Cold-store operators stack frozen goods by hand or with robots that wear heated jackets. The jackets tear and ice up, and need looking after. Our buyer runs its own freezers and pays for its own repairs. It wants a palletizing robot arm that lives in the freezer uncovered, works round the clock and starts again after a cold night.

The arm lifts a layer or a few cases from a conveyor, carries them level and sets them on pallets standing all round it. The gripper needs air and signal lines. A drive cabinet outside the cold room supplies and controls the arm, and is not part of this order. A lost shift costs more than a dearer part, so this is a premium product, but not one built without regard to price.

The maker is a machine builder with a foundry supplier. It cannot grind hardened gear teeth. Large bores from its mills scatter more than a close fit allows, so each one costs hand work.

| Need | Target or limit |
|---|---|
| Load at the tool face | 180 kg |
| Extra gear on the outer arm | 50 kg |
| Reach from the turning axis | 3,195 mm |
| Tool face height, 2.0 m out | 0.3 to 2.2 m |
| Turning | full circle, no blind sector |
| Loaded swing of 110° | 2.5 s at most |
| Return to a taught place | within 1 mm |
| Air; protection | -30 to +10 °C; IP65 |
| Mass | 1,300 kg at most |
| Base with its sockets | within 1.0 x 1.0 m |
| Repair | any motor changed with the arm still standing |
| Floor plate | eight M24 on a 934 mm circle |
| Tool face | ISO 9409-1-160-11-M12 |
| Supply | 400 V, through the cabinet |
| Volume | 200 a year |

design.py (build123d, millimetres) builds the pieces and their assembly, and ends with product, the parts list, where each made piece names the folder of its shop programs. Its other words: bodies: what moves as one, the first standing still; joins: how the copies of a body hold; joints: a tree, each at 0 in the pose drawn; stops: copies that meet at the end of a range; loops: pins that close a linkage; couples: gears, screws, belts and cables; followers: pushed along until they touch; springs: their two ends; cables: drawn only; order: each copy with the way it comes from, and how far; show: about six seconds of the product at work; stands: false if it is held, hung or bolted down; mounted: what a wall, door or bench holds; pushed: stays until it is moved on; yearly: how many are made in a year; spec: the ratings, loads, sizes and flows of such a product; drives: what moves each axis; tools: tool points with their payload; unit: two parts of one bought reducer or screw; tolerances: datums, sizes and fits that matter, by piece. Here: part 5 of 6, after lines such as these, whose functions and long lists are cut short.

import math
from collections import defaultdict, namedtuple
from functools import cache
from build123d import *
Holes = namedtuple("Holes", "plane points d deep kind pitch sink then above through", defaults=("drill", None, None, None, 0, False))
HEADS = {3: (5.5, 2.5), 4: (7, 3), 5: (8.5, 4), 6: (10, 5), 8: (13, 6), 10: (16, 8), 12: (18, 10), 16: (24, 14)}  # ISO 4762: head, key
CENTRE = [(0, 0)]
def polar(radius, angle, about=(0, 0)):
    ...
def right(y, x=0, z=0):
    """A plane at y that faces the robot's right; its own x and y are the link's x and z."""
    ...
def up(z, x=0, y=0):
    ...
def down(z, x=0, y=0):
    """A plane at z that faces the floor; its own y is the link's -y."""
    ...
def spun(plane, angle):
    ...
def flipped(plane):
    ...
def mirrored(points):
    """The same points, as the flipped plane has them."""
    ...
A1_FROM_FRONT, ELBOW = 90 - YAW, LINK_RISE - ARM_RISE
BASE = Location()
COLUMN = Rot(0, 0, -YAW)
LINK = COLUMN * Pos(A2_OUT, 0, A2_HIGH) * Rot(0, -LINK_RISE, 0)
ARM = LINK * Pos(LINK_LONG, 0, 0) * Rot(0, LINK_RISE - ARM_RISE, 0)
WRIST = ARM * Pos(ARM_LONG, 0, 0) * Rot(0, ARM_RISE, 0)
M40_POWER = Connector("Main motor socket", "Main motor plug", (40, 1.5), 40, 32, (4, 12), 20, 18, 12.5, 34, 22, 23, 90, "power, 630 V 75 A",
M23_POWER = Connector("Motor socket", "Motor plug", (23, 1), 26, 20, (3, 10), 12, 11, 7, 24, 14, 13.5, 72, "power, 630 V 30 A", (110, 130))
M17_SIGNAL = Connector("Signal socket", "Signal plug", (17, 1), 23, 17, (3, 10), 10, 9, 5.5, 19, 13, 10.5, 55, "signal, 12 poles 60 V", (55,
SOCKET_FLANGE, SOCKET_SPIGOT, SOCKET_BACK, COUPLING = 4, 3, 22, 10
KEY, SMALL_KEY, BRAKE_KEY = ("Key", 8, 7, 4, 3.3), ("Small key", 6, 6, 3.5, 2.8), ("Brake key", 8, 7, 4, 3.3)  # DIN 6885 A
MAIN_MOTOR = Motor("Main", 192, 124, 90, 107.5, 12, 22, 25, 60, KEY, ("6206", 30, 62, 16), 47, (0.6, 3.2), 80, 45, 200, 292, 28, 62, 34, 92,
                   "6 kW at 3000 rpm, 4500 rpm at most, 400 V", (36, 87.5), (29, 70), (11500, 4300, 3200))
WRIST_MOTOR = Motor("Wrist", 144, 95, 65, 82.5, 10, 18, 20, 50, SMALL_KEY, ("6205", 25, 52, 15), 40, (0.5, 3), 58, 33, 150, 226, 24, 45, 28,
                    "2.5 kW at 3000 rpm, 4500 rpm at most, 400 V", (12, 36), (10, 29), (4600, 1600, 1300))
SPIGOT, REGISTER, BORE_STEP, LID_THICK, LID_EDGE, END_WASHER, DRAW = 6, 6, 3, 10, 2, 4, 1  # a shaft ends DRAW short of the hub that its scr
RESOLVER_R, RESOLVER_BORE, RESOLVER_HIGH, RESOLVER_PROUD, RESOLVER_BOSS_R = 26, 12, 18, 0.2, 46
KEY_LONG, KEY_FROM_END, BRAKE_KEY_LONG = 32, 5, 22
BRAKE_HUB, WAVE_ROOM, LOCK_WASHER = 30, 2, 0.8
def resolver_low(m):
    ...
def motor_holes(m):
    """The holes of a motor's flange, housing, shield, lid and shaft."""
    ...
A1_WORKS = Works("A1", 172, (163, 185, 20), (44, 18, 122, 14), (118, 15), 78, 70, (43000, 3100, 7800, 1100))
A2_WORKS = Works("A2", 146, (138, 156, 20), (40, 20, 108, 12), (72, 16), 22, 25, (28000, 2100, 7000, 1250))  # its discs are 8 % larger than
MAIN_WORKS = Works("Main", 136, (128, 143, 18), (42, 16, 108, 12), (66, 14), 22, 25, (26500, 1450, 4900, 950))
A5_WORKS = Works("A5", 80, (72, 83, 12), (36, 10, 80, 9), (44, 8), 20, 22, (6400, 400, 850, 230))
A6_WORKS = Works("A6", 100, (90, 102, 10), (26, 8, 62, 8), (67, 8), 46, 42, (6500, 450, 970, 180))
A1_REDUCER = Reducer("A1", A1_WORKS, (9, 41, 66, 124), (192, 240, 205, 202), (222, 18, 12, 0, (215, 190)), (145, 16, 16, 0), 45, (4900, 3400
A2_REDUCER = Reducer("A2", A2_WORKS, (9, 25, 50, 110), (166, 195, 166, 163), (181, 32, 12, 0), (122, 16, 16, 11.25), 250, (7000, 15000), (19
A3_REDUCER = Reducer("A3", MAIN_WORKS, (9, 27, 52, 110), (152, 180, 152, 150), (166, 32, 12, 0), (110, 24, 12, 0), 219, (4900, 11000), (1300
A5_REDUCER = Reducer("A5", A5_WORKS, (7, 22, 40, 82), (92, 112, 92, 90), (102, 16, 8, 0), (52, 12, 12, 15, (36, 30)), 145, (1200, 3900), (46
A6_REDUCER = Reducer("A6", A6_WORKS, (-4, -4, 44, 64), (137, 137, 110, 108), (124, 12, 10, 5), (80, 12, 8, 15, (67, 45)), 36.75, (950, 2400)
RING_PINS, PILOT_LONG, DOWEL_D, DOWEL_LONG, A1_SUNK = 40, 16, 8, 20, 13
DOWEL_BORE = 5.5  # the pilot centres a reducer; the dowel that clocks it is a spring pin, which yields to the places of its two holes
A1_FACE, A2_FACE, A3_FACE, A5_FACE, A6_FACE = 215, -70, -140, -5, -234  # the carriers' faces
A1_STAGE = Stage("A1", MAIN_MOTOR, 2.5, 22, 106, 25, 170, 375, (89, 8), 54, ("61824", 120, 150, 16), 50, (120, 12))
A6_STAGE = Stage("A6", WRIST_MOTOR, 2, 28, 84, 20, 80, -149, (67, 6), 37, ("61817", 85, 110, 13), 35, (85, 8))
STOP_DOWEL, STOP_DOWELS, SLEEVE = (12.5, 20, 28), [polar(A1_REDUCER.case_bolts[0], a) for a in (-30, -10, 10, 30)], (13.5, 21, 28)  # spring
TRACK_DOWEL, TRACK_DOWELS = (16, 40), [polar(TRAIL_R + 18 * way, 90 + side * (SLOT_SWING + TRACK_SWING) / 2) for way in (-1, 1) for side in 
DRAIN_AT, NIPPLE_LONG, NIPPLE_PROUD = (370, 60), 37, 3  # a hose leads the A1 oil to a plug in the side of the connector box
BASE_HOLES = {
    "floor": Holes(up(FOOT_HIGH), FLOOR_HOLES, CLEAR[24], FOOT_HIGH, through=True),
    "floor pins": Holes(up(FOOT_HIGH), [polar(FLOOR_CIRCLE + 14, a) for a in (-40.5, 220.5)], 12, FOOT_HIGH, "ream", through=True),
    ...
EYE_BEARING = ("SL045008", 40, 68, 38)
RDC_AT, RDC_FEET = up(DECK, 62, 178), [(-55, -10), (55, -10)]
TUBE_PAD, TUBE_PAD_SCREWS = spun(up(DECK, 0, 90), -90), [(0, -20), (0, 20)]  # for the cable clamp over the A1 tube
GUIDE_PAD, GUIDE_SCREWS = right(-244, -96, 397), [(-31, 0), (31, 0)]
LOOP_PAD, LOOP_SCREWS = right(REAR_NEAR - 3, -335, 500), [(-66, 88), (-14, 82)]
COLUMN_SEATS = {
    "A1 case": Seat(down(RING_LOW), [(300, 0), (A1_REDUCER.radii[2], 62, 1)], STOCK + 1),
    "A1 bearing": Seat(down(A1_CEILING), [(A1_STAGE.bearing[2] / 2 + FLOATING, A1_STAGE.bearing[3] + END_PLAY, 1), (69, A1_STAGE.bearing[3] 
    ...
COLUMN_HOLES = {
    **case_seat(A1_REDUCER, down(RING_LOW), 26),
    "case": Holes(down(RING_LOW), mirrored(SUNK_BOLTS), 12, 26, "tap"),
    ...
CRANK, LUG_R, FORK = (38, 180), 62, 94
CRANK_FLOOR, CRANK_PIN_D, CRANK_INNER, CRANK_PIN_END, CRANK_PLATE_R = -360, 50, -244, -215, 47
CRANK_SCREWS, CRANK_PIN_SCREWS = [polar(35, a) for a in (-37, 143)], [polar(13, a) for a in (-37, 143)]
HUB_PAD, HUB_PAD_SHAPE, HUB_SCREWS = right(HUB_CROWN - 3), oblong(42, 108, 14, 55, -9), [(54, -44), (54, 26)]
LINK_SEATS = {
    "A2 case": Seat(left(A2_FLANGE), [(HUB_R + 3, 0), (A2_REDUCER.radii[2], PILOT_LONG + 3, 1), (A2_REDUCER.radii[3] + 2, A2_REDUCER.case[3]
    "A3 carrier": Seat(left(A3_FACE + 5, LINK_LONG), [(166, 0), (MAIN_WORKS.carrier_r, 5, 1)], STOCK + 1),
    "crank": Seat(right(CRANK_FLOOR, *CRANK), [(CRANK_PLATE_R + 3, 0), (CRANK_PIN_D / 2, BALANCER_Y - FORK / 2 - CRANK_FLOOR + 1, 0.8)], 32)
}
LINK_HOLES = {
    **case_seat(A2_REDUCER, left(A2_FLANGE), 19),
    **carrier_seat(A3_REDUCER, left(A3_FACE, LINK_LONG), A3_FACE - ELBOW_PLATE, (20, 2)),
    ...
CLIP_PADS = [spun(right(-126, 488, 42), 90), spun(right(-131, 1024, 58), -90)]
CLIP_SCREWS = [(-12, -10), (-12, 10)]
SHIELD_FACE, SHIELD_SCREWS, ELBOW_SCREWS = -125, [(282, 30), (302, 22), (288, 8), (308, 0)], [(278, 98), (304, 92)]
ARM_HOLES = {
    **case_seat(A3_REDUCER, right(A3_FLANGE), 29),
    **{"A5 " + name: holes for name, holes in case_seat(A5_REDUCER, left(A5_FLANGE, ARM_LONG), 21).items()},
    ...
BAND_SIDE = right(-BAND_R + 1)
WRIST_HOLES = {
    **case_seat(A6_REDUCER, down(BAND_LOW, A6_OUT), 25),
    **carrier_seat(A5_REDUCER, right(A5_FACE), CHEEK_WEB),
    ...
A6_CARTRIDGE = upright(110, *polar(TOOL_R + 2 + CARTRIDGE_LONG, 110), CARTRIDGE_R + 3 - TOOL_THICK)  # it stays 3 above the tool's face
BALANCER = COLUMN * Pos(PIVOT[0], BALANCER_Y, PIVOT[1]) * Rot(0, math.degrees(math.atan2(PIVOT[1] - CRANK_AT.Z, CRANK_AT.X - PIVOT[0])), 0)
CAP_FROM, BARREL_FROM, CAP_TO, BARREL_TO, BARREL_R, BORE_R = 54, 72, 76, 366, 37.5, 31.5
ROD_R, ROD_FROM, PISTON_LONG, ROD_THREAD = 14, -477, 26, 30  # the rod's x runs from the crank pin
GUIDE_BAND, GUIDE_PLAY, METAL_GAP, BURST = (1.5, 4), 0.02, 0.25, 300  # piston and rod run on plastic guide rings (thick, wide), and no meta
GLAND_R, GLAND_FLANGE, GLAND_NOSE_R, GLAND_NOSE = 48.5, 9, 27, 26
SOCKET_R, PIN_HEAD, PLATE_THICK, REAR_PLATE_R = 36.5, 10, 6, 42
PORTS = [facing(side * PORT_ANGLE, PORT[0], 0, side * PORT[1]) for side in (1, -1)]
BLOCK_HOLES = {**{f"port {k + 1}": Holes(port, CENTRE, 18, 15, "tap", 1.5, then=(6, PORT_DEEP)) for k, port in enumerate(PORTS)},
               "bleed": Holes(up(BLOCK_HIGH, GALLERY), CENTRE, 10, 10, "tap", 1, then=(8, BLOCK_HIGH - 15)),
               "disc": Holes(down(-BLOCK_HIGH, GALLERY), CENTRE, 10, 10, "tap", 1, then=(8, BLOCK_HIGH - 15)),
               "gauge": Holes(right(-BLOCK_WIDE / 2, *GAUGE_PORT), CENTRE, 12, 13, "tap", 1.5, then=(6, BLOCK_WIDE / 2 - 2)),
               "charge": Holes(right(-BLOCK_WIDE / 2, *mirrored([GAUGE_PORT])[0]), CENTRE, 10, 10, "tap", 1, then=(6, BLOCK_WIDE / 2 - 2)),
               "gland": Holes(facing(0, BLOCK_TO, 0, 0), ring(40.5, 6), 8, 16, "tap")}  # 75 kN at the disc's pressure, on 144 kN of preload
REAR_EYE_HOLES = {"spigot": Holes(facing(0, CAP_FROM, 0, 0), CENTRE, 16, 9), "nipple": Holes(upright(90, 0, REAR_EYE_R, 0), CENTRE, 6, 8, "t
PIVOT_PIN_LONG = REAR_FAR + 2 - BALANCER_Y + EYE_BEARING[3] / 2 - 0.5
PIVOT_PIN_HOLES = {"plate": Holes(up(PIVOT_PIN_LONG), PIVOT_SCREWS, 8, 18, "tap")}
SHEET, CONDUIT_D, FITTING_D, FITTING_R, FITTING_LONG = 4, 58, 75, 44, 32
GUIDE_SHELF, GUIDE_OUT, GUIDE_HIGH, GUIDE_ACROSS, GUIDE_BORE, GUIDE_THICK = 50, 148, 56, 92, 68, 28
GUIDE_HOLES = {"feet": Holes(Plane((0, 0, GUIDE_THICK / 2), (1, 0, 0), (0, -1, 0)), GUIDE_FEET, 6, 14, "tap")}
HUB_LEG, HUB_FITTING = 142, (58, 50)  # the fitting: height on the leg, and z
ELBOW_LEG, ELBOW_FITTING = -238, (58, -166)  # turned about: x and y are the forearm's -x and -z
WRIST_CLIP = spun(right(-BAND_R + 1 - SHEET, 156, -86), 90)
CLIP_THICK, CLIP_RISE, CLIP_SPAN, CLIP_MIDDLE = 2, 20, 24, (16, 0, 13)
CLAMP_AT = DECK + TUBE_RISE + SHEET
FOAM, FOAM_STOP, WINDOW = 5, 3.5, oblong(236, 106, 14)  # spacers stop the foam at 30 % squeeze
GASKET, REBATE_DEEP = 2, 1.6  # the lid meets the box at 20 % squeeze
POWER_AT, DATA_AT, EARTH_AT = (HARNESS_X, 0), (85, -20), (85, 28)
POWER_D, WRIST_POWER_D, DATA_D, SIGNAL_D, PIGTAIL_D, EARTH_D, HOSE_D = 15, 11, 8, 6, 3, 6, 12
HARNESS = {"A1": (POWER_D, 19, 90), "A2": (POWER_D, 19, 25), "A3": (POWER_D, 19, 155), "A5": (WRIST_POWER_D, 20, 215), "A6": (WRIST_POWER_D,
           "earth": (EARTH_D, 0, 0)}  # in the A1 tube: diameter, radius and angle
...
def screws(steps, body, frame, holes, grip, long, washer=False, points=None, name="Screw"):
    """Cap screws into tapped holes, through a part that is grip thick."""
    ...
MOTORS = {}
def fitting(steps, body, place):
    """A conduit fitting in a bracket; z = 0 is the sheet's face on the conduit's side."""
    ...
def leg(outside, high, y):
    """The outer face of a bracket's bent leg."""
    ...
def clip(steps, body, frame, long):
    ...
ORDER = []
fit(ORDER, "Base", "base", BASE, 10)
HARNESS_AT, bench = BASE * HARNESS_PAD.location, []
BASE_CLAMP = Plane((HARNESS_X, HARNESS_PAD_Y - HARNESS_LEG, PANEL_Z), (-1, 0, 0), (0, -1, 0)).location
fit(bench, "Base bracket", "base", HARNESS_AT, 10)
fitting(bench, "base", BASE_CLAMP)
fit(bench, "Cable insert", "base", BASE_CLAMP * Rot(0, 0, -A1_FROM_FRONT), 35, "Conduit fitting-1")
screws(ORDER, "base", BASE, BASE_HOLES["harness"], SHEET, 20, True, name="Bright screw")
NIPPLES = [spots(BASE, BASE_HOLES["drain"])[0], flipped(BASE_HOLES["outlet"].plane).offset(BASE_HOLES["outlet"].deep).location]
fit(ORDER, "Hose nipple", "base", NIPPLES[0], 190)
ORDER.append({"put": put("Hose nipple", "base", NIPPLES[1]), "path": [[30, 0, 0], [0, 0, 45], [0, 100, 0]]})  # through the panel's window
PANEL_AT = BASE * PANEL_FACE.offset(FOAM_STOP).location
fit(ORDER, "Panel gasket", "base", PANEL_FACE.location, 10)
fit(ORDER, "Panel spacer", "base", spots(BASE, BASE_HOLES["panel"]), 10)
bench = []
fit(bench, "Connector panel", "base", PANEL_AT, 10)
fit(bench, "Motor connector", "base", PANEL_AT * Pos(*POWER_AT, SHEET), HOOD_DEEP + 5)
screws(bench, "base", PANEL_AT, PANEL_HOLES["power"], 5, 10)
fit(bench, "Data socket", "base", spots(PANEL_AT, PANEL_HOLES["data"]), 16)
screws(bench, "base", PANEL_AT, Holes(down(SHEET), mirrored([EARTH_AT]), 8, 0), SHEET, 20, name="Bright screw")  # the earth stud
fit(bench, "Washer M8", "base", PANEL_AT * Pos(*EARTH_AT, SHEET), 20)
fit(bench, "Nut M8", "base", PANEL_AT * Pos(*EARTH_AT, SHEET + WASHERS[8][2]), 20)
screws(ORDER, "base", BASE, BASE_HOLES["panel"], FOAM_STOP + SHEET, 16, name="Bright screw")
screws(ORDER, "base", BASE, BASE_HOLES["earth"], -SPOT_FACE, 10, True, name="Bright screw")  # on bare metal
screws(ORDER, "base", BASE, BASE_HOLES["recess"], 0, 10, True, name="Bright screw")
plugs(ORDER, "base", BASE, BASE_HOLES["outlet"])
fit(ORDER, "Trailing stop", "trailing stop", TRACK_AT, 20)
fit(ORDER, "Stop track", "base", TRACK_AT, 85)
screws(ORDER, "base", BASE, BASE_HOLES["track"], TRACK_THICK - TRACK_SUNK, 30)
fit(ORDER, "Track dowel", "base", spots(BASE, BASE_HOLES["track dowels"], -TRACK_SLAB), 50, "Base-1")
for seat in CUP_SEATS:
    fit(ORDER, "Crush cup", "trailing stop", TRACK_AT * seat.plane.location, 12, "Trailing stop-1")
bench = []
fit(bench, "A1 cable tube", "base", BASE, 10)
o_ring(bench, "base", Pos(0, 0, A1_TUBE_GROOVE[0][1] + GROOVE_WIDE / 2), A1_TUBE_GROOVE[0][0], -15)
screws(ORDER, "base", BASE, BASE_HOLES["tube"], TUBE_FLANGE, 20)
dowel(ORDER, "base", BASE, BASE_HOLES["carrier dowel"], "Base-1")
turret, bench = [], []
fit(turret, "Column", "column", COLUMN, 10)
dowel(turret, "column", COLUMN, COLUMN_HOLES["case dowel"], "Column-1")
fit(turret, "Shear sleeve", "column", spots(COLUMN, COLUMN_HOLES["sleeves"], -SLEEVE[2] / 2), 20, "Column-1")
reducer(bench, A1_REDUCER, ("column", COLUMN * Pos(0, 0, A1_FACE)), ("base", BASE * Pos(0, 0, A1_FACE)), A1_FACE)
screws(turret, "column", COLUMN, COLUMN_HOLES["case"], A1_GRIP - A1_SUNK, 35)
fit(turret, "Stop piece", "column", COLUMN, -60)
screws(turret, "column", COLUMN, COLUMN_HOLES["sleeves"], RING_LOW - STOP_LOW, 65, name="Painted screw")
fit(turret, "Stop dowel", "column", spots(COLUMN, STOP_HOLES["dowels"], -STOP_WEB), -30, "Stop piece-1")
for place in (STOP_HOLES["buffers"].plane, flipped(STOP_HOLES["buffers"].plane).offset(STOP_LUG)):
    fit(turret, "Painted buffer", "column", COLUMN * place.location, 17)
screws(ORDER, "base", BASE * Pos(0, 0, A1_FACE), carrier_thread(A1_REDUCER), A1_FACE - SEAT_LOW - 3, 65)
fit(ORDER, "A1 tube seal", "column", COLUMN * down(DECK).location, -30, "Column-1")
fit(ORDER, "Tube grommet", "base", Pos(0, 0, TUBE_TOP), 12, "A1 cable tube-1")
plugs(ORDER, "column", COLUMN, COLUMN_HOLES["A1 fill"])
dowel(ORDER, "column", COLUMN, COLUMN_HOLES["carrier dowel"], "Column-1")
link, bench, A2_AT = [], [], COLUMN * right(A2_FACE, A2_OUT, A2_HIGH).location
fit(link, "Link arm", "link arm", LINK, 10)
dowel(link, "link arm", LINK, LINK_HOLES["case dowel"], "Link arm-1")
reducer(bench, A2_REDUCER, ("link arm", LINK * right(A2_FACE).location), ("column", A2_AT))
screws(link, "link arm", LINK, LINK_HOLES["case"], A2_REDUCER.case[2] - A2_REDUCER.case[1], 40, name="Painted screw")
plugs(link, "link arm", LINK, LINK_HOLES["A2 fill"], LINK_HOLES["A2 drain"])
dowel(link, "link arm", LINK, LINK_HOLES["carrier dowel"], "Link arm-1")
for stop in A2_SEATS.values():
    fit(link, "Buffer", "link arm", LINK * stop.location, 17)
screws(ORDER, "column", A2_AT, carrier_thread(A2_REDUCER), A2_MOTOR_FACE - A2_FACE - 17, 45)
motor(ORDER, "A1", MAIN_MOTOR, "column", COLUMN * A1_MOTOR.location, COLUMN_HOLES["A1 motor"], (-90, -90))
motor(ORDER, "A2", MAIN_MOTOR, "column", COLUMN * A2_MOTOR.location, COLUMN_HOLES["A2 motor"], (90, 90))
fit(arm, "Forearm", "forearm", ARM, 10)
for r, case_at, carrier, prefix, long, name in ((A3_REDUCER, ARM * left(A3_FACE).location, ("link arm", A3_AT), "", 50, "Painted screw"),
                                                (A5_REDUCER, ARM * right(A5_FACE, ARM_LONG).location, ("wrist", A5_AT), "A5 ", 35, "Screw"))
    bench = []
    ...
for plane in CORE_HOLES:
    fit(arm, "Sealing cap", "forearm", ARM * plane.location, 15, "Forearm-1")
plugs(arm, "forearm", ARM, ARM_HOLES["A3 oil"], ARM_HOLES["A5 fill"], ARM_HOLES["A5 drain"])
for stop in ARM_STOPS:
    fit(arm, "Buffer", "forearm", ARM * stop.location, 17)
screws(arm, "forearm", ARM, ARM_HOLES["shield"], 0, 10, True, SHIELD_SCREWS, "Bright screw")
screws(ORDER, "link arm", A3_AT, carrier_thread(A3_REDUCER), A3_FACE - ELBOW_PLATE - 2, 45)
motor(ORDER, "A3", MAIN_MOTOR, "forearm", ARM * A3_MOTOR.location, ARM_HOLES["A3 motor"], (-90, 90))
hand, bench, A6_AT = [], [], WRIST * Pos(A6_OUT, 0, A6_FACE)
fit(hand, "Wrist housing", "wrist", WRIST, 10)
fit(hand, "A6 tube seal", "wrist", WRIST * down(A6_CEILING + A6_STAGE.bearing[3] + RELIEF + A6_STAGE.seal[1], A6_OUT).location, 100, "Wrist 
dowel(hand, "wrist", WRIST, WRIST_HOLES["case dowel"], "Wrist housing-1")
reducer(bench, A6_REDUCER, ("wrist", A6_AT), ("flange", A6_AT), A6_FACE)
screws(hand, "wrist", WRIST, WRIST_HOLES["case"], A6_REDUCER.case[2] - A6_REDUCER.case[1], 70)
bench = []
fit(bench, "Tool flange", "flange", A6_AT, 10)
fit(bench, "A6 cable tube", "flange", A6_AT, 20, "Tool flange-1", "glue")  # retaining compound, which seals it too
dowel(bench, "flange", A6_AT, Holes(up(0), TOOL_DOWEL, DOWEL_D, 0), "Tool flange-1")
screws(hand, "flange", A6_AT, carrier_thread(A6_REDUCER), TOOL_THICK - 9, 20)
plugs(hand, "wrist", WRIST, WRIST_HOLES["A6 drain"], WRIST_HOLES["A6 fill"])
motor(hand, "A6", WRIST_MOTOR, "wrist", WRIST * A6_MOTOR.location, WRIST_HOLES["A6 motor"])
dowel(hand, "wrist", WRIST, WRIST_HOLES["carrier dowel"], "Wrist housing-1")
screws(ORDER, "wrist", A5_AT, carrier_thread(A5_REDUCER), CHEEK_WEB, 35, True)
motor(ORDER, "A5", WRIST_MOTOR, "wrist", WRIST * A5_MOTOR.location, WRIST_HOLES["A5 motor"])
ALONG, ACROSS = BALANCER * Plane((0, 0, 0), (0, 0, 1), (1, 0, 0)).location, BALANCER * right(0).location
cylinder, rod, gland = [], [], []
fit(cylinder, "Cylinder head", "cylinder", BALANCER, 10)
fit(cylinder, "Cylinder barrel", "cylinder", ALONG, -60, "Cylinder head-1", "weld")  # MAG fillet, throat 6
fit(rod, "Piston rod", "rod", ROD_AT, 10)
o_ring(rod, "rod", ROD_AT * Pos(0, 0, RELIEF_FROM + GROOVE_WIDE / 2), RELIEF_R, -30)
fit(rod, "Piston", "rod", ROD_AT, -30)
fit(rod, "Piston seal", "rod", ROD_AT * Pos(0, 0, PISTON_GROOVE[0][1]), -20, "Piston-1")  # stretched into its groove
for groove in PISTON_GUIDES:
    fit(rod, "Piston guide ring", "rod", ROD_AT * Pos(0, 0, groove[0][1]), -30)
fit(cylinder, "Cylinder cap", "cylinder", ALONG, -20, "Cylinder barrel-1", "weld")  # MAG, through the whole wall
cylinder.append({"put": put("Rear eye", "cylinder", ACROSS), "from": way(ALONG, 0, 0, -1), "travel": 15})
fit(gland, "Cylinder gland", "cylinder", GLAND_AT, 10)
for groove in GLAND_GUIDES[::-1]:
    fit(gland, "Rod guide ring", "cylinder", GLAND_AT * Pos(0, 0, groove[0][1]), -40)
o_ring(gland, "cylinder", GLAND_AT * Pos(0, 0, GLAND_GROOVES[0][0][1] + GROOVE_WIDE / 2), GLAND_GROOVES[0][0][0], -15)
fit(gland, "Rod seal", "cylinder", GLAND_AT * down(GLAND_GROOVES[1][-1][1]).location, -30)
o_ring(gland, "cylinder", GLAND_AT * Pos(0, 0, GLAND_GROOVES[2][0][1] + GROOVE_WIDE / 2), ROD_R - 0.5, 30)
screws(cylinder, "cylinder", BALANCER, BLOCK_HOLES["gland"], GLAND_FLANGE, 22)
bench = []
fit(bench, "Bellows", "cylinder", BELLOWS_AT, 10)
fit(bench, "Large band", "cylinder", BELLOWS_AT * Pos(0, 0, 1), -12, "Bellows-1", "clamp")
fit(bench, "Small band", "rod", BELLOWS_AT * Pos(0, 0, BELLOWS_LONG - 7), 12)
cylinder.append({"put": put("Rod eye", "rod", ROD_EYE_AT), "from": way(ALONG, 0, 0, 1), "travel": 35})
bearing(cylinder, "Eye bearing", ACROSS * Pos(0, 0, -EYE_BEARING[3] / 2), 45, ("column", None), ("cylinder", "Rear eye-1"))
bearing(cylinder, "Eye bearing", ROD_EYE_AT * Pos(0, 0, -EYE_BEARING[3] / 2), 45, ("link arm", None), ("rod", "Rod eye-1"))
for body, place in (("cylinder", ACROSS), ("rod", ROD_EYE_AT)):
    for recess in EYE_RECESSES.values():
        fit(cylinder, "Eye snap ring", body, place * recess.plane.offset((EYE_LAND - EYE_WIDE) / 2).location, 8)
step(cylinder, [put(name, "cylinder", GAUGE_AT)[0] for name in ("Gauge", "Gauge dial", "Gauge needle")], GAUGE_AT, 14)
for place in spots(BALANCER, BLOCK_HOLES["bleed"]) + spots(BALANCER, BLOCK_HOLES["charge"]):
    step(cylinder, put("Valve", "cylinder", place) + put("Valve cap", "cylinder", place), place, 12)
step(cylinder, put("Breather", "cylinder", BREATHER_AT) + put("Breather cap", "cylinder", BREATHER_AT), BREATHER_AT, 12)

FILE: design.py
fit(cylinder, "Bursting disc", "cylinder", spots(BALANCER, BLOCK_HOLES["disc"]), 12)
fit(cylinder, "Grease nipple", "cylinder", spots(ACROSS, REAR_EYE_HOLES["nipple"]), 8)
CRANK_OUTER, PIVOT_BACK = LINK * LINK_SEATS["crank"].plane.location, COLUMN * flipped(COLUMN_SEATS["pivot back"].plane).location
fit(ORDER, "Crank spacer", "link arm", LINK * right(CRANK_INNER, *CRANK).location, 165)
ORDER += [{"group": "counterbalance", "steps": cylinder}, {"put": ["@counterbalance"], "path": [way(BALANCER, 0, 0, -130), way(BALANCER, 0, -200, 0)]}]
fit(ORDER, "Pivot pin", "column", PIVOT_BACK, -170)
fit(ORDER, "Pivot plate", "column", PIVOT_BACK * Pos(0, 0, PIVOT_PIN_LONG + 0.5), 10)
screws(ORDER, "column", PIVOT_BACK, PIVOT_PIN_HOLES["plate"], PLATE_THICK + 0.5, 22, True, name="Bright screw")
fit(ORDER, "Crank pin", "link arm", CRANK_OUTER, 200)
fit(ORDER, "Crank plate", "link arm", CRANK_OUTER, 25)
screws(ORDER, "link arm", CRANK_OUTER, Holes(up(0), CRANK_SCREWS + CRANK_PIN_SCREWS, 8, 0), PLATE_THICK, 22, True, name="Bright screw")
for port in PORTS:
    fit(ORDER, "Accumulator", "cylinder", BALANCER * port.location, 14)

# ---- zeroing cartridges
for body, frame, holes in (("column", COLUMN, COLUMN_HOLES["A1 cartridge"]), ("column", COLUMN, COLUMN_HOLES["A2 cartridge"]), ("forearm", ARM, ARM_HOLES["A3 cartridge"]),
                           ("forearm", ARM, ARM_HOLES["A5 cartridge"]), ("wrist", A6_AT, Holes(A6_CARTRIDGE, CENTRE, 12, 0))):
    place, bench = spots(frame, holes)[0], []
    fit(bench, "Zeroing cartridge", body, place, 10)
    fit(bench, "Gauge pin", body, place, -70)
    fit(bench, "Gauge spring", body, place, 25)
    bench.append({"put": put("E-clip", body, *(place * Pos(0, 0, z) for z in GAUGE_CLIPS)), "from": way(place, -1, 0, 0), "travel": 8})
    group(ORDER, f"cartridge {len(PLACES['Gauge pin'])}", bench, place, 95)
    fit(ORDER, "Cartridge cap", body, place, 45)

# ---- resolver box
RDC, box = COLUMN * RDC_AT.location, []
BOARD_AT, LID_AT = RDC * Pos(0, 0, RDC_FLOOR + SPACER_HIGH), RDC * Pos(0, 0, RDC_HIGH)
fit(box, "Resolver box", "column", RDC, 10)
for name, holes in (("Box socket", "resolvers"), ("Box data socket", "data"), ("Probe socket", "probe")):
    fit(box, name, "column", spots(RDC, RDC_HOLES[holes]), 16)
group(ORDER, "resolver box", box, RDC, 20)
fit(ORDER, "Sealing washer", "column", spots(RDC, RDC_HOLES["feet"]), 55)
screws(ORDER, "column", COLUMN, COLUMN_HOLES["box"], RDC_FLOOR + 1, 22)
fit(ORDER, "Board spacer", "column", spots(RDC, RDC_HOLES["board"]), 60)
fit(ORDER, "Resolver board", "column", BOARD_AT, 45)
screws(ORDER, "column", BOARD_AT, Holes(up(0), BOARD_SCREWS, 3, 0), BOARD_THICK, 6)
fit(ORDER, "Resolver box gasket", "column", RDC * Pos(0, 0, RDC_HIGH - REBATE_DEEP), 10)
fit(ORDER, "Resolver box lid", "column", LID_AT, 10)
screws(ORDER, "column", RDC, RDC_HOLES["lid"], SHEET, 12)
BOX_PLUGS, DATA_PLUG = spots(RDC, RDC_HOLES["resolvers"], BOX_MOUTH), spots(RDC, RDC_HOLES["data"], DATA_LONG - COUPLING)[0]
fit(ORDER, M17_SIGNAL.plug, "column", BOX_PLUGS, COUPLING + 2)
fit(ORDER, "Data plug", "column", DATA_PLUG, COUPLING + 2)

# ---- conduit brackets and cable clips
bench, CLAMP = [], Pos(0, 0, CLAMP_AT)
fit(bench, "Tube bracket", "column", COLUMN * TUBE_PAD.location, 10)
fitting(bench, "column", CLAMP)
group(ORDER, "tube bracket", bench, CLAMP, 400)
screws(ORDER, "column", COLUMN, COLUMN_HOLES["tube bracket"], SHEET, 20, True, name="Bright screw")
fit(ORDER, "Cable insert", "column", CLAMP, 35, "Conduit fitting-2")
LOOP_AT, GUIDE_AT, HUB_AT, ELBOW_AT = COLUMN * LOOP_PAD.location, COLUMN * spun(GUIDE_PAD, 90).location, LINK * HUB_PAD.location, ARM * spun(right(SHIELD_FACE), 180).location
FITTINGS = {"loop": LOOP_AT * Pos(0, 0, SHEET), "hub": HUB_AT * leg(HUB_LEG - SHEET, *HUB_FITTING) * Rot(180, 0, 0), "elbow": ELBOW_AT * leg(ELBOW_LEG, *ELBOW_FITTING)}
for name, body, place, approach, travel in (("Loop", "column", LOOP_AT, LOOP_AT, 20), ("Hub", "link arm", HUB_AT, FITTINGS["hub"], 150), ("Elbow", "forearm", ELBOW_AT, ELBOW_AT, 20)):
    bench = []
    fit(bench, name + " bracket", body, place, 10)
    fitting(bench, body, FITTINGS[name.lower()])
    group(ORDER, name.lower() + " bracket", bench, approach, travel)
screws(ORDER, "column", COLUMN, COLUMN_HOLES["loop"], SHEET, 20, True, name="Bright screw")
screws(ORDER, "link arm", LINK, LINK_HOLES["bracket"], SHEET, 16, True, name="Bright screw")
screws(ORDER, "forearm", ARM, ARM_HOLES["bracket"], SHEET, 16, name="Bright screw")
RING_AT, bench = GUIDE_AT * Plane((GUIDE_SHELF, -GUIDE_THICK / 2, GUIDE_OUT), (0, 0, 1), (0, 1, 0)).location, []
fit(bench, "Guide bracket", "column", GUIDE_AT, 10)
bench.append({"put": put("Conduit guide", "column", RING_AT), "from": [0, 0, 1], "travel": 10})
screws(bench, "column", RING_AT, GUIDE_HOLES["feet"], SHEET, 16, name="Bright screw")
group(ORDER, "conduit guide", bench, GUIDE_AT, 30)
screws(ORDER, "column", COLUMN, COLUMN_HOLES["guide"], SHEET, 22, True, name="Bright screw")
bench = []
fit(bench, "Wrist bracket", "wrist", WRIST * BAND_SIDE.location, 10)
clip(bench, "wrist", WRIST * WRIST_CLIP.location, 16)
fit(bench, "Lock nut M6", "wrist", spots(WRIST * WRIST_CLIP.location, Holes(down(-SHEET), mirrored(CLIP_SCREWS), 6, 0)), 12)
group(ORDER, "wrist bracket", bench, WRIST * BAND_SIDE.location, 20)
screws(ORDER, "wrist", WRIST, WRIST_HOLES["bracket"], SHEET, 20, True, name="Bright screw")
for plane in CLIP_PADS:
    clip(ORDER, "forearm", ARM * plane.location, 14)


# ================================================================ cables
CABLES = []
GREY, YELLOW_GREEN = "#55585c rubber", "#b4b83c rubber"


def via(body, frame, at, along=None):
    """A point of a cable's way, and the way it runs there if that is fixed."""
    return body, point(frame, *at), along and way(frame, *along)


def cable(d, finish, *points):
    through = []
    for k, (body, at, along) in enumerate(points):
        before, here, after = (Vector(points[i][1]) for i in (max(k - 1, 0), k, min(k + 1, len(points) - 1)))
        along = Vector(along) if along else sum((v.normalized() for v in (here - before, after - here) if v.length), Vector())
        through.append([body, at, [round(v, 4) for v in along.normalized()]])
    CABLES.append({"d": d, "finish": finish, "through": through})


def on(body, frame, *points):
    return [via(body, frame, at[:3], at[3:] or None) for at in points]


def out_of_plug(body, mouth, c):
    return on(body, mouth, (0, 0, c.plug_long, 0, 0, 1), (0, 0, c.plug_long + 6, 0, 0, 1))


def backward(points):
    return [(body, at, along and [-v for v in along]) for body, at, along in points[::-1]]


def into_plug(axis, k):
    """The last stretch, into a motor's power plug (0) or signal plug (1)."""
    c, mouth = MOTORS[axis]["plugs"][k]
    return backward(out_of_plug(MOTORS[axis]["body"], mouth, c))


def from_hood(name):
    """Out of a motor's module of the base connector, through its grommet."""
    return on("base", PANEL_AT * Pos(POWER_AT[0] + MODULE_PITCH * MODULES[name], POWER_AT[1], SHEET - HOOD_DEEP), (0, 0, GROMMET_LONG, 0, 0, -1), (0, 0, 0, 0, 0, -1))


def up_the_tube(name):
    """Through the base's clamp, round the loop, up the A1 tube and through the column's clamp; the twist is shared out along the way."""
    _, radius, angle = HARNESS[name]
    clamped = lambda body, frame, turn: on(body, frame, *((*polar(radius, angle - turn), z, 0, 0, 1) for z in (-20, FITTING_LONG)))
    points = clamped("base", BASE_CLAMP, A1_FROM_FRONT)
    for k, (x, y, z, heading, slope) in enumerate(HARNESS_LOOP, 1):
        turn = A1_FROM_FRONT * (1 - k / (len(HARNESS_LOOP) + 2))
        points += on("base", Pos(x, y, z) * Rot(0, 0, heading - 90) * Rot(slope - 90, 0, 0), (*polar(radius, angle - turn), 0, 0, 0, 1))
    return points + clamped("column", CLAMP, 0)


def from_box(k):
    return out_of_plug("column", BOX_PLUGS[k], M17_SIGNAL)


def pigtail(holes, k, socket):
    """From a receptacle in the box's wall to its plug on the board."""
    wall = holes.plane.location * Pos(*holes.points[k])
    start, end = (wall * Pos(0, 0, -holes.d / 2 - 2)).position, Vector(*socket, RDC_FLOOR + SPACER_HIGH + BOARD_THICK + 6)
    crest = end + (start - end) * 0.3
    cable(PIGTAIL_D, "black plastic", via("column", RDC, tuple(start), tuple(-holes.plane.z_dir)), *on("column", RDC, (crest.X, crest.Y, end.Z + 11), (*end, 0, 0, -1)))


def into_conduit(dx, dz):
    """Between the A1 motor and the rear arm, to the conduit's mouth."""
    mouth = (COLUMN.inverse() * FITTINGS["loop"]).position
    return on("column", COLUMN, (-150, -106 - dx, mouth.Z + 40 + 1.6 * dz), (mouth.X + 70, -106 - dx, mouth.Z + 10 + 1.4 * dz, -1, 0, -0.15)) + [via("column", FITTINGS["loop"], (dx, dz, -SHEET - 14), (0, 0, 1))]


def out_of_conduit(across, high):
    return [via("forearm", ARM, (-ELBOW_LEG + SHEET + 14, SHIELD_FACE - ELBOW_FITTING[0] + across, high - ELBOW_FITTING[1]), (1, 0, -0.2))]


def along_forearm(dy, dz):
    """Through the forearm's two clips, past the A5 axis and through the wrist's clip."""
    first, second, third = ((plane.location * Pos(*CLIP_MIDDLE)).position + Vector(0, dy, dz) for plane in (*CLIP_PADS, WRIST_CLIP))
    return (out_of_conduit(dy - 5, dz - 8) + on("forearm", ARM, (335, -160 + dy, 104 + dz), (*first, 1, 0, -0.06), (760, -141 + dy, 47 + dz), (*second, 1, 0, 0), (1170, -156 + dy, 10 + dz))
            + on("wrist", WRIST, (*third, 1, 0, 0), (third.X + 12, third.Y, third.Z, 1, 0, 0)))


def motor_leads(unit):
    """From the power socket to the winding's head and the brake; from the signal socket to the winding's temperature sensor and the resolver."""
    m, holes = unit["size"], motor_holes(unit["size"])
    lead = lambda d, colour, *points: cable(d, colour + " plastic", *on(unit["body"], unit["frame"], *points))
    x, head, tail = m.side / 2 - SOCKET_SPIGOT, m.shield - 10, m.long - SOCKET_BACK
    gap, shield_top = holes["leads"].points[0][0], holes["leads"].plane.origin.Z
    for k, colour in enumerate(("brown", "black", "grey"), -1):
        lead(m.lead_d, colour, *((end, k * m.lead_d, head - m.lead_d / 2, -1, 0, 0) for end in (x, m.stator_r - 5)))
    lead(2.5, "red", (x, 2, head + 2, -1, 0, 0), (gap + 8, 2, head + 2, -1, 0, 0), (gap, 2, m.shield, 0, 0, 1), (gap, 2, shield_top, 0, 0, 1), (m.brake_r, 2, shield_top + gap - m.brake_r, -1, 0, 0))
    lead(2, "white", (x, -2, tail, -1, 0, 0), (gap + 8, -2, tail, -1, 0, 0), (gap, -2, tail - 8, 0, 0, -1), (gap, -2, head, 0, 0, -1))
    lead(2, "blue", (x, 2, tail, -1, 0, 0), (RESOLVER_R + 7, 2, tail, -1, 0, 0), (RESOLVER_R - 7, 2, resolver_low(m), 0, 0, 1))


# From the base to the column
cable(POWER_D, GREY, *from_hood("A1"), *up_the_tube("A1"), *on("column", COLUMN, (28, 32, 606), (32, 94, 630)), *into_plug("A1", 0))

cable(POWER_D, GREY, *from_hood("A2"), *up_the_tube("A2"), *on("column", COLUMN, (50, 56, 584), (140, 140, 558)), *into_plug("A2", 0))
cable(POWER_D, GREY, *from_hood("A3"), *up_the_tube("A3"), *on("column", COLUMN, (-26, -38, 586), (-78, -100, 588)), *into_conduit(0, 14))
cable(WRIST_POWER_D, GREY, *from_hood("A5"), *up_the_tube("A5"), *on("column", COLUMN, (-16, -46, 562), (-70, -112, 552)), *into_conduit(14, -2))
cable(WRIST_POWER_D, GREY, *from_hood("A6"), *up_the_tube("A6"), *on("column", COLUMN, (2, -48, 562), (-50, -114, 524)), *into_conduit(6, -16))
cable(DATA_D, GREY, via("base", PANEL_AT, (*DATA_AT, SHEET - 12), (0, 0, -1)), *on("base", BASE, (24, 336, 142)), *up_the_tube("data"), *on("column", COLUMN, (56, 30, 558), (150, 88, 512), (260, 104, 476), (284, 142, 474)),
      *backward(out_of_plug("column", DATA_PLUG, M23_POWER)))
EARTH_STUD = via("base", PANEL_AT, (*EARTH_AT, -8), (0, 0, -1))
cable(EARTH_D, YELLOW_GREEN, EARTH_STUD, *on("base", BASE, (62, 368, 104), (12, 340, 126), (-21, 298, 118)), *up_the_tube("earth"), *on("column", COLUMN, (-6, -8, 602), (-62, -94, 608)), *into_conduit(-12, 18))
cable(EARTH_D, YELLOW_GREEN, EARTH_STUD, *on("base", BASE, (104, 300, 90), (62, 124, 126)), via("base", spots(BASE, BASE_HOLES["earth"])[0], (0, 0, 8), (0, 0, -1)))

# From the resolver box to the five resolvers, and inside it
cable(SIGNAL_D, GREY, *from_box(0), *on("column", COLUMN, (-4, 334, 508), (-2, 230, 620), (-18, 138, 696)), *into_plug("A1", 1))
cable(SIGNAL_D, GREY, *from_box(4), *on("column", COLUMN, (138, 334, 498), (170, 300, 542), (232, 250, 560)), *into_plug("A2", 1))
for k, (dx, dz) in enumerate(((-17, 6), (-17, -6), (-8, -16)), 1):
    x = RDC_AT.origin.X + BOARD_SOCKETS[k][0]
    cable(SIGNAL_D, GREY, *from_box(k), *on("column", COLUMN, (x, 334, 500), (x, 290, 548), (66 + 8 * k, 100, 630), (30 + 8 * k, -40, 630 - 8 * k), (-70, -86, 640 - 8 * k)), *into_conduit(dx, dz))
for k, socket in enumerate(BOARD_SOCKETS):
    pigtail(RDC_HOLES["resolvers"], k, socket)
pigtail(RDC_HOLES["data"], 0, BOARD_LINK)
pigtail(RDC_HOLES["probe"], 0, BOARD_PROBE)

# The A1 drain hose
cable(HOSE_D, "black rubber", via("base", NIPPLES[0], (0, 0, NIPPLE_LONG), (0, 0, 1)), *on("base", BASE, (70, 20, 46, -0.35, 1, 0), (-30, 300, 46, -0.1, 1, 0)), via("base", NIPPLES[1], (0, 0, NIPPLE_LONG), (0, 0, -1)))

# From the loop fitting to the hub fitting it is 970 long; with the link arm laid forward it needs 920.
cable(CONDUIT_D, "#505358 plastic", via("column", FITTINGS["loop"], (0, 0, -SHEET - 10), (0, 0, 1)), via("column", FITTINGS["loop"], (0, 0, FITTING_LONG), (0, 0, 1)),
      via("column", RING_AT, (0, GUIDE_HIGH, GUIDE_THICK / 2), (0, 0, 1 if way(RING_AT, 0, 0, 1)[0] > 0 else -1)), *on("column", COLUMN, (166, -474, 524), (296, -400, 596)),
      via("link arm", FITTINGS["hub"], (0, 0, FITTING_LONG), (0, 0, -1)),
      *on("link arm", LINK, (260, -283, 48, 1, 0, 0), (700, -280, 24), (1100, -252, 16), (1290, -234, 4), (1436, -260, -98)),
      via("forearm", FITTINGS["elbow"], (0, 0, FITTING_LONG), (0, 0, -1)), via("forearm", FITTINGS["elbow"], (0, 0, -SHEET - 10), (0, 0, -1)))

# From the elbow on
cable(POWER_D, GREY, *out_of_conduit(12, 4), *on("forearm", ARM, (348, -106, 156), (362, -10, 160), (290, 110, 170), (170, 198, 176)), *into_plug("A3", 0))
cable(SIGNAL_D, GREY, *out_of_conduit(17, -9), *on("forearm", ARM, (358, -118, 142), (386, -10, 154), (370, 64, 126), (290, 150, 20), (218, 214, -106), (158, 262, -128)), *into_plug("A3", 1))
cable(WRIST_POWER_D, GREY, *along_forearm(-4, 6), *on("wrist", WRIST, (224, -110, -50), (192, -12, 0), (120, 44, 78)), *into_plug("A5", 0))
cable(SIGNAL_D, GREY, *along_forearm(6, 8.5), *on("wrist", WRIST, (210, -112, -44), (188, 0, 20), (110, 90, 82)), *into_plug("A5", 1))
cable(WRIST_POWER_D, GREY, *along_forearm(-4, -6), *on("wrist", WRIST, (234, -114, -70), (206, 10, -74)), *into_plug("A6", 0))
cable(SIGNAL_D, GREY, *along_forearm(7, 0), *on("wrist", WRIST, (224, -100, -68), (220, 8, -48)), *into_plug("A6", 1))
cable(EARTH_D, YELLOW_GREEN, *along_forearm(7, -8.5), *on("wrist", WRIST, (248, -126, -90), (322, -42, -88)),
      via("wrist", MOTORS["A6"]["frame"] * Pos(*polar(WRIST_MOTOR.bolt_r, 135)), (0, HEADS[WRIST_MOTOR.bolt][0] / 2, WRIST_MOTOR.flange + EARTH_D / 2 + 1), (0, -1, 0)))
for unit in MOTORS.values():
    motor_leads(unit)


def copies(name, piece):
    return [place * piece for place in PLACES[name]]


if __name__ == "__main__":
    assembly = Compound(children=[
        *copies("Base", make_base()),  # Base
        *copies("Hose nipple", make_hose_nipple()),  # Hose nipple
        *copies("Panel gasket", make_panel_gasket()),  # Panel gasket
        *copies("Panel spacer", make_washer(6.4, 12, FOAM_STOP)),  # Panel spacer
        *copies("Connector panel", make_connector_panel()),  # Connector panel
        *copies("Motor connector", make_power_socket()),  # Motor connector
        *copies("Data socket", make_data_socket()),  # Data socket
        *copies("Nut M8", make_nut(8, 13, 6.8)),  # Nut M8
        *copies("Oil plug", make_plug(18, 10)),  # Oil plug
        *copies("Trailing stop", make_trailing_stop()),  # Trailing stop
        *copies("Crush cup", make_crush_cup()),  # Crush cup
        *copies("Track dowel", make_hard_dowel(*TRACK_DOWEL)),  # Track dowel
        *copies("Shear sleeve", make_spring_pin(*SLEEVE)),  # Shear sleeve
        *copies("Base bracket", make_base_bracket()),  # Base bracket
        *copies("Stop track", make_stop_track()),  # Stop track
        *copies("A1 cable tube", make_a1_cable_tube()),  # A1 cable tube
        *copies("Dowel", make_spring_pin(DOWEL_BORE, DOWEL_D, DOWEL_LONG)),  # Dowel
        *copies("Stop dowel", make_spring_pin(*STOP_DOWEL)),  # Stop dowel
        *copies("Pull dowel", make_pull_dowel()),  # Pull dowel
        *copies("Column", make_column()),  # Column
        *copies("A1 reducer case", make_reducer_case(A1_REDUCER)),  # A1 reducer case
        *copies("A1 reducer carrier", make_reducer_carrier(A1_REDUCER)),  # A1 reducer carrier
        *copies("A1 reducer bearing", make_unit_bearing(*A1_WORKS.bearing)),  # A1 reducer bearing
        *copies("A1 reducer disc", make_cycloid_disc(A1_WORKS)),  # A1 reducer disc
        *copies("A1 reducer crankshaft", make_crankshaft(A1_WORKS)),  # A1 reducer crankshaft
        *copies("A1 reducer seal", make_lip_seal(A1_WORKS.carrier_r, seal_radius(A1_WORKS), SEAL_HIGH)),  # A1 reducer seal
        *copies("A1 reducer input sleeve", make_input_sleeve(A1_REDUCER, A1_STAGE, A1_FACE)),  # A1 reducer input sleeve
        *copies("A1 centre gear", make_a1_centre_gear()),  # A1 centre gear
        *copies("Bearing 61824 inner ring", make_inner_ring(A1_STAGE.bearing)),  # Bearing 61824 inner ring
        *copies("Bearing 61824 outer ring", make_outer_ring(A1_STAGE.bearing)),  # Bearing 61824 outer ring
        *copies("Stop piece", make_stop_piece()),  # Stop piece
        *copies("Painted buffer", make_buffer()),  # Painted buffer
        *copies("A1 tube seal", make_lip_seal(A1_STAGE.tube_r, A1_STAGE.seal[0] / 2, A1_STAGE.seal[1])),  # A1 tube seal
        *copies("Tube grommet", make_tube_grommet()),  # Tube grommet
        *copies("Buffer", make_buffer()),  # Buffer
        *copies("Link arm", make_link_arm()),  # Link arm
        *copies("A2 reducer case", make_reducer_case(A2_REDUCER)),  # A2 reducer case
        *copies("A2 reducer carrier", make_reducer_carrier(A2_REDUCER)),  # A2 reducer carrier
        *copies("A2 reducer bearing", make_unit_bearing(*A2_WORKS.bearing)),  # A2 reducer bearing
        *copies("A2 reducer disc", make_cycloid_disc(A2_WORKS)),  # A2 reducer disc
        *copies("A2 reducer crankshaft", make_crankshaft(A2_WORKS)),  # A2 reducer crankshaft
        *copies("A2 reducer seal", make_lip_seal(A2_WORKS.carrier_r, seal_radius(A2_WORKS), SEAL_HIGH)),  # A2 reducer seal
        *copies("A2 reducer input bearing", make_unit_bearing(*INPUT_BEARING)),  # A2 reducer input bearing
        *copies("Main reducer bearing", make_unit_bearing(*MAIN_WORKS.bearing)),  # Main reducer bearing
        *copies("Main reducer disc", make_cycloid_disc(MAIN_WORKS)),  # Main reducer disc
        *copies("Main reducer crankshaft", make_crankshaft(MAIN_WORKS)),  # Main reducer crankshaft
        *copies("Main reducer seal", make_lip_seal(MAIN_WORKS.carrier_r, seal_radius(MAIN_WORKS), SEAL_HIGH)),  # Main reducer seal
        *copies("Main motor flange", make_main_motor_flange()),  # Main motor flange
        *copies("Main motor shaft", make_main_motor_shaft()),  # Main motor shaft
        *copies("Main motor shield", make_main_motor_shield()),  # Main motor shield
        *copies("Bearing 6206 inner ring", make_inner_ring(MAIN_MOTOR.bearing)),  # Bearing 6206 inner ring
        *copies("Bearing 6206 outer ring", make_outer_ring(MAIN_MOTOR.bearing)),  # Bearing 6206 outer ring
        *copies("Main motor seal", make_lip_seal(MAIN_MOTOR.bearing[1] / 2, MAIN_MOTOR.seal_d / 2, 7)),  # Main motor seal
        *copies("Main motor rotor", make_rotor(MAIN_MOTOR)),  # Main motor rotor
        *copies("Main motor housing", make_main_motor_housing()),  # Main motor housing
        *copies("Main motor stator", make_stator(MAIN_MOTOR)),  # Main motor stator
        *copies("Main motor wave washer", make_wave_washer(MAIN_MOTOR)),  # Main motor wave washer
        *copies("Brake key", make_key(BRAKE_KEY, BRAKE_KEY_LONG)),  # Brake key
        *copies("Main motor brake", make_brake(MAIN_MOTOR)),  # Main motor brake
        *copies("Main motor brake disc", make_brake_disc(MAIN_MOTOR)),  # Main motor brake disc
        *copies("Main motor circlip", make_circlip(MAIN_MOTOR)),  # Main motor circlip
        *copies("Main motor bore clip", make_bore_clip(MAIN_MOTOR)),  # Main motor bore clip
        *copies("Resolver stator", make_resolver_stator()),  # Resolver stator
        *copies("Resolver rotor", make_resolver_rotor()),  # Resolver rotor
        *copies("Resolver screw", make_resolver_screw()),  # Resolver screw
        *copies("Main motor lid", make_main_motor_lid()),  # Main motor lid
        *copies("Main motor socket", make_socket(M40_POWER)),  # Main motor socket
        *copies("Motor socket", make_socket(M23_POWER)),  # Motor socket

        *copies("Signal socket", make_socket(M17_SIGNAL)),  # Signal socket
        *copies("Key", make_key(KEY, KEY_LONG)),  # Key
        *copies("Small key", make_key(SMALL_KEY, KEY_LONG)),  # Small key
        *copies("A1 pinion", make_a1_pinion()),  # A1 pinion
        *copies("End washer", make_washer(8.4, 32, END_WASHER)),  # End washer
        *copies("Lock washer", make_washer(8.4, 13, LOCK_WASHER)),  # Lock washer
        *copies("Main motor plug", make_cable_plug(M40_POWER)),  # Main motor plug
        *copies("Motor plug", make_cable_plug(M23_POWER)),  # Motor plug
        *copies("Signal plug", make_cable_plug(M17_SIGNAL)),  # Signal plug
        *copies("A2 input gear", make_input_gear(A2_WORKS, MAIN_MOTOR, 162)),  # A2 input gear
        *copies("Forearm", make_forearm()),  # Forearm
        *copies("A3 reducer case", make_reducer_case(A3_REDUCER)),  # A3 reducer case
        *copies("A3 reducer carrier", make_reducer_carrier(A3_REDUCER)),  # A3 reducer carrier
        *copies("A5 reducer case", make_reducer_case(A5_REDUCER)),  # A5 reducer case
        *copies("A5 reducer carrier", make_reducer_carrier(A5_REDUCER)),  # A5 reducer carrier
        *copies("A5 reducer bearing", make_unit_bearing(*A5_WORKS.bearing)),  # A5 reducer bearing
        *copies("A5 reducer disc", make_cycloid_disc(A5_WORKS)),  # A5 reducer disc
        *copies("A5 reducer crankshaft", make_crankshaft(A5_WORKS)),  # A5 reducer crankshaft
        *copies("A5 reducer seal", make_lip_seal(A5_WORKS.carrier_r, seal_radius(A5_WORKS), SEAL_HIGH)),  # A5 reducer seal
        *copies("Sealing cap", make_sealing_cap()),  # Sealing cap
        *copies("A3 input gear", make_input_gear(MAIN_WORKS, MAIN_MOTOR, 85)),  # A3 input gear
        *copies("Wrist housing", make_wrist_housing()),  # Wrist housing
        *copies("A6 tube seal", make_lip_seal(A6_STAGE.tube_r, A6_STAGE.seal[0] / 2, A6_STAGE.seal[1])),  # A6 tube seal
        *copies("A6 reducer case", make_reducer_case(A6_REDUCER)),  # A6 reducer case
        *copies("A6 reducer carrier", make_reducer_carrier(A6_REDUCER)),  # A6 reducer carrier
        *copies("A6 reducer bearing", make_unit_bearing(*A6_WORKS.bearing)),  # A6 reducer bearing
        *copies("A6 reducer disc", make_cycloid_disc(A6_WORKS)),  # A6 reducer disc
        *copies("A6 reducer crankshaft", make_crankshaft(A6_WORKS)),  # A6 reducer crankshaft
        *copies("A6 reducer seal", make_lip_seal(A6_WORKS.carrier_r, seal_radius(A6_WORKS), SEAL_HIGH)),  # A6 reducer seal
        *copies("A6 reducer input sleeve", make_input_sleeve(A6_REDUCER, A6_STAGE, A6_FACE)),  # A6 reducer input sleeve
        *copies("A6 centre gear", make_a6_centre_gear()),  # A6 centre gear
        *copies("Bearing 61817 inner ring", make_inner_ring(A6_STAGE.bearing)),  # Bearing 61817 inner ring
        *copies("Bearing 61817 outer ring", make_outer_ring(A6_STAGE.bearing)),  # Bearing 61817 outer ring
        *copies("Tool flange", make_tool_flange()),  # Tool flange
        *copies("A6 cable tube", make_a6_cable_tube()),  # A6 cable tube
        *copies("Wrist motor flange", make_wrist_motor_flange()),  # Wrist motor flange
        *copies("Wrist motor shaft", make_wrist_motor_shaft()),  # Wrist motor shaft
        *copies("Wrist motor shield", make_wrist_motor_shield()),  # Wrist motor shield
        *copies("Bearing 6205 inner ring", make_inner_ring(WRIST_MOTOR.bearing)),  # Bearing 6205 inner ring
        *copies("Bearing 6205 outer ring", make_outer_ring(WRIST_MOTOR.bearing)),  # Bearing 6205 outer ring
        *copies("Wrist motor seal", make_lip_seal(WRIST_MOTOR.bearing[1] / 2, WRIST_MOTOR.seal_d / 2, 7)),  # Wrist motor seal
        *copies("Wrist motor rotor", make_rotor(WRIST_MOTOR)),  # Wrist motor rotor
        *copies("Wrist motor housing", make_wrist_motor_housing()),  # Wrist motor housing
        *copies("Wrist motor stator", make_stator(WRIST_MOTOR)),  # Wrist motor stator
        *copies("Wrist motor wave washer", make_wave_washer(WRIST_MOTOR)),  # Wrist motor wave washer
        *copies("Wrist motor brake", make_brake(WRIST_MOTOR)),  # Wrist motor brake
        *copies("Wrist motor brake disc", make_brake_disc(WRIST_MOTOR)),  # Wrist motor brake disc
        *copies("Wrist motor circlip", make_circlip(WRIST_MOTOR)),  # Wrist motor circlip
        *copies("Wrist motor bore clip", make_bore_clip(WRIST_MOTOR)),  # Wrist motor bore clip
        *copies("Wrist motor lid", make_wrist_motor_lid()),  # Wrist motor lid
        *copies("A6 pinion", make_a6_pinion()),  # A6 pinion
        *copies("A5 input gear", make_input_gear(A5_WORKS, WRIST_MOTOR, 129)),  # A5 input gear
        *copies("Cylinder head", make_cylinder_head()),  # Cylinder head
        *copies("Cylinder barrel", make_cylinder_barrel()),  # Cylinder barrel
        *copies("Piston rod", make_piston_rod()),  # Piston rod
        *copies("Piston", make_piston()),  # Piston
        *copies("Piston seal", make_u_cup(BORE_R - 5, BORE_R, 7)),  # Piston seal
        *copies("Piston guide ring", make_guide_ring(PISTON_GUIDES[0][0][0])),  # Piston guide ring
        *copies("Rod guide ring", make_guide_ring(ROD_R + GUIDE_PLAY)),  # Rod guide ring
        *copies("Cylinder cap", make_cylinder_cap()),  # Cylinder cap
        *copies("Rear eye", make_rear_eye()),  # Rear eye
        *copies("Cylinder gland", make_cylinder_gland()),  # Cylinder gland
        *copies("Rod seal", make_u_cup(ROD_R, ROD_R + 4, 6)),  # Rod seal
        *copies("Bellows", make_bellows()),  # Bellows
        *copies("Large band", make_band(GLAND_R + 2)),  # Large band
        *copies("Small band", make_band(ROD_R + 2)),  # Small band
        *copies("Rod eye", make_rod_eye()),  # Rod eye
        *copies("Eye bearing inner ring", make_inner_ring(EYE_BEARING)),  # Eye bearing inner ring
        *copies("Eye bearing outer ring", make_eye_outer_ring()),  # Eye bearing outer ring
        *copies("Eye snap ring", make_snap_ring()),  # Eye snap ring
        *copies("Gauge", make_gauge()),  # Gauge
        *copies("Gauge dial", make_gauge_dial()),  # Gauge dial
        *copies("Gauge needle", make_gauge_needle()),  # Gauge needle
        *copies("Valve", make_valve()),  # Valve
        *copies("Valve cap", make_valve_cap()),  # Valve cap
        *copies("Breather", make_breather()),  # Breather
        *copies("Breather cap", make_breather_cap()),  # Breather cap
        *copies("Bursting disc", make_bursting_disc()),  # Bursting disc
        *copies("Grease nipple", make_grease_nipple()),  # Grease nipple
        *copies("Crank spacer", make_crank_spacer()),  # Crank spacer
        *copies("Pivot pin", make_pivot_pin()),  # Pivot pin
        *copies("Pivot plate", make_pivot_plate()),  # Pivot plate
        *copies("Crank pin", make_crank_pin()),  # Crank pin
        *copies("Crank plate", make_crank_plate()),  # Crank plate
        *copies("Accumulator", make_accumulator()),  # Accumulator
        *copies("Zeroing cartridge", make_zeroing_cartridge()),  # Zeroing cartridge
        *copies("Gauge pin", make_gauge_pin()),  # Gauge pin
        *copies("Gauge spring", make_gauge_spring()),  # Gauge spring
        *copies("E-clip", make_e_clip()),  # E-clip
        *copies("Cartridge cap", make_cartridge_cap()),  # Cartridge cap
        *copies("Resolver box", make_resolver_box()),  # Resolver box
        *copies("Sealing washer", make_washer(8.7, 14, 1)),  # Sealing washer
        *copies("Board spacer", make_board_spacer()),  # Board spacer
        *copies("Resolver board", make_resolver_board()),  # Resolver board
        *copies("Resolver box gasket", make_resolver_box_gasket()),  # Resolver box gasket
        *copies("Resolver box lid", make_resolver_box_lid()),  # Resolver box lid
        *copies("Box socket", make_box_socket()),  # Box socket
        *copies("Box data socket", make_data_socket()),  # Box data socket
        *copies("Probe socket", make_box_socket(capped=True)),  # Probe socket
        *copies("Data plug", make_cable_plug(M23_POWER)),  # Data plug
        *copies("Tube bracket", make_tube_bracket()),  # Tube bracket
        *copies("Cable insert", make_cable_insert()),  # Cable insert
        *copies("Loop bracket", make_loop_bracket()),  # Loop bracket
        *copies("Conduit fitting", make_conduit_fitting()),  # Conduit fitting
        *copies("Conduit fitting nut", make_nut(FITTING_D, 90, 8, 12)),  # Conduit fitting nut
        *copies("Hub bracket", make_hub_bracket()),  # Hub bracket
        *copies("Elbow bracket", make_elbow_bracket()),  # Elbow bracket
        *copies("Guide bracket", make_guide_bracket()),  # Guide bracket
        *copies("Conduit guide", make_conduit_guide()),  # Conduit guide
        *copies("Wrist bracket", make_wrist_bracket()),  # Wrist bracket
        *copies("Cable clip", make_cable_clip()),  # Cable clip
        *copies("Lock nut M6", make_nut(6, 10, 7)),  # Lock nut M6
        *copies("Bright screw M6x10", make_screw(6, 10)),  # Bright screw M6x10
        *copies("Bright screw M6x14", make_screw(6, 14)),  # Bright screw M6x14
        *copies("Bright screw M6x16", make_screw(6, 16)),  # Bright screw M6x16
        *copies("Bright screw M8x10", make_screw(8, 10)),  # Bright screw M8x10
        *copies("Bright screw M8x16", make_screw(8, 16)),  # Bright screw M8x16
        *copies("Bright screw M8x20", make_screw(8, 20)),  # Bright screw M8x20
        *copies("Bright screw M8x22", make_screw(8, 22)),  # Bright screw M8x22
        *copies("Bright screw M10x22", make_screw(10, 22)),  # Bright screw M10x22
        *copies("O-ring 17.6", make_o_ring(17.6)),  # O-ring 17.6
        *copies("O-ring 27", make_o_ring(27)),  # O-ring 27
        *copies("O-ring 51", make_o_ring(51)),  # O-ring 51
        *copies("O-ring 58.4", make_o_ring(58.4)),  # O-ring 58.4
        *copies("O-ring 61", make_o_ring(61)),  # O-ring 61
        *copies("O-ring 99.4", make_o_ring(99.4)),  # O-ring 99.4
        *copies("O-ring 115", make_o_ring(115)),  # O-ring 115
        *copies("O-ring 130", make_o_ring(130)),  # O-ring 130
        *copies("O-ring 137", make_o_ring(137)),  # O-ring 137
        *copies("O-ring 179.4", make_o_ring(179.4)),  # O-ring 179.4
        *copies("O-ring 180", make_o_ring(180)),  # O-ring 180
        *copies("O-ring 185", make_o_ring(185)),  # O-ring 185
        *copies("O-ring 215.4", make_o_ring(215.4)),  # O-ring 215.4
        *copies("O-ring 245", make_o_ring(245)),  # O-ring 245
        *copies("O-ring 299.4", make_o_ring(299.4)),  # O-ring 299.4
        *copies("O-ring 327.4", make_o_ring(327.4)),  # O-ring 327.4
        *copies("O-ring 405.4", make_o_ring(405.4)),  # O-ring 405.4
        *copies("Painted screw M12x40", make_screw(12, 40)),  # Painted screw M12x40
        *copies("Painted screw M12x50", make_screw(12, 50)),  # Painted screw M12x50
        *copies("Painted screw M12x65", make_screw(12, 65)),  # Painted screw M12x65
        *copies("Screw M3x6", make_screw(3, 6)),  # Screw M3x6
        *copies("Screw M3x10", make_screw(3, 10)),  # Screw M3x10
        *copies("Screw M4x10", make_screw(4, 10)),  # Screw M4x10
        *copies("Screw M4x12", make_screw(4, 12)),  # Screw M4x12
        *copies("Screw M5x35", make_screw(5, 35)),  # Screw M5x35
        *copies("Screw M6x20", make_screw(6, 20)),  # Screw M6x20
        *copies("Screw M6x45", make_screw(6, 45)),  # Screw M6x45
        *copies("Screw M8x20", make_screw(8, 20)),  # Screw M8x20
        *copies("Screw M8x22", make_screw(8, 22)),  # Screw M8x22
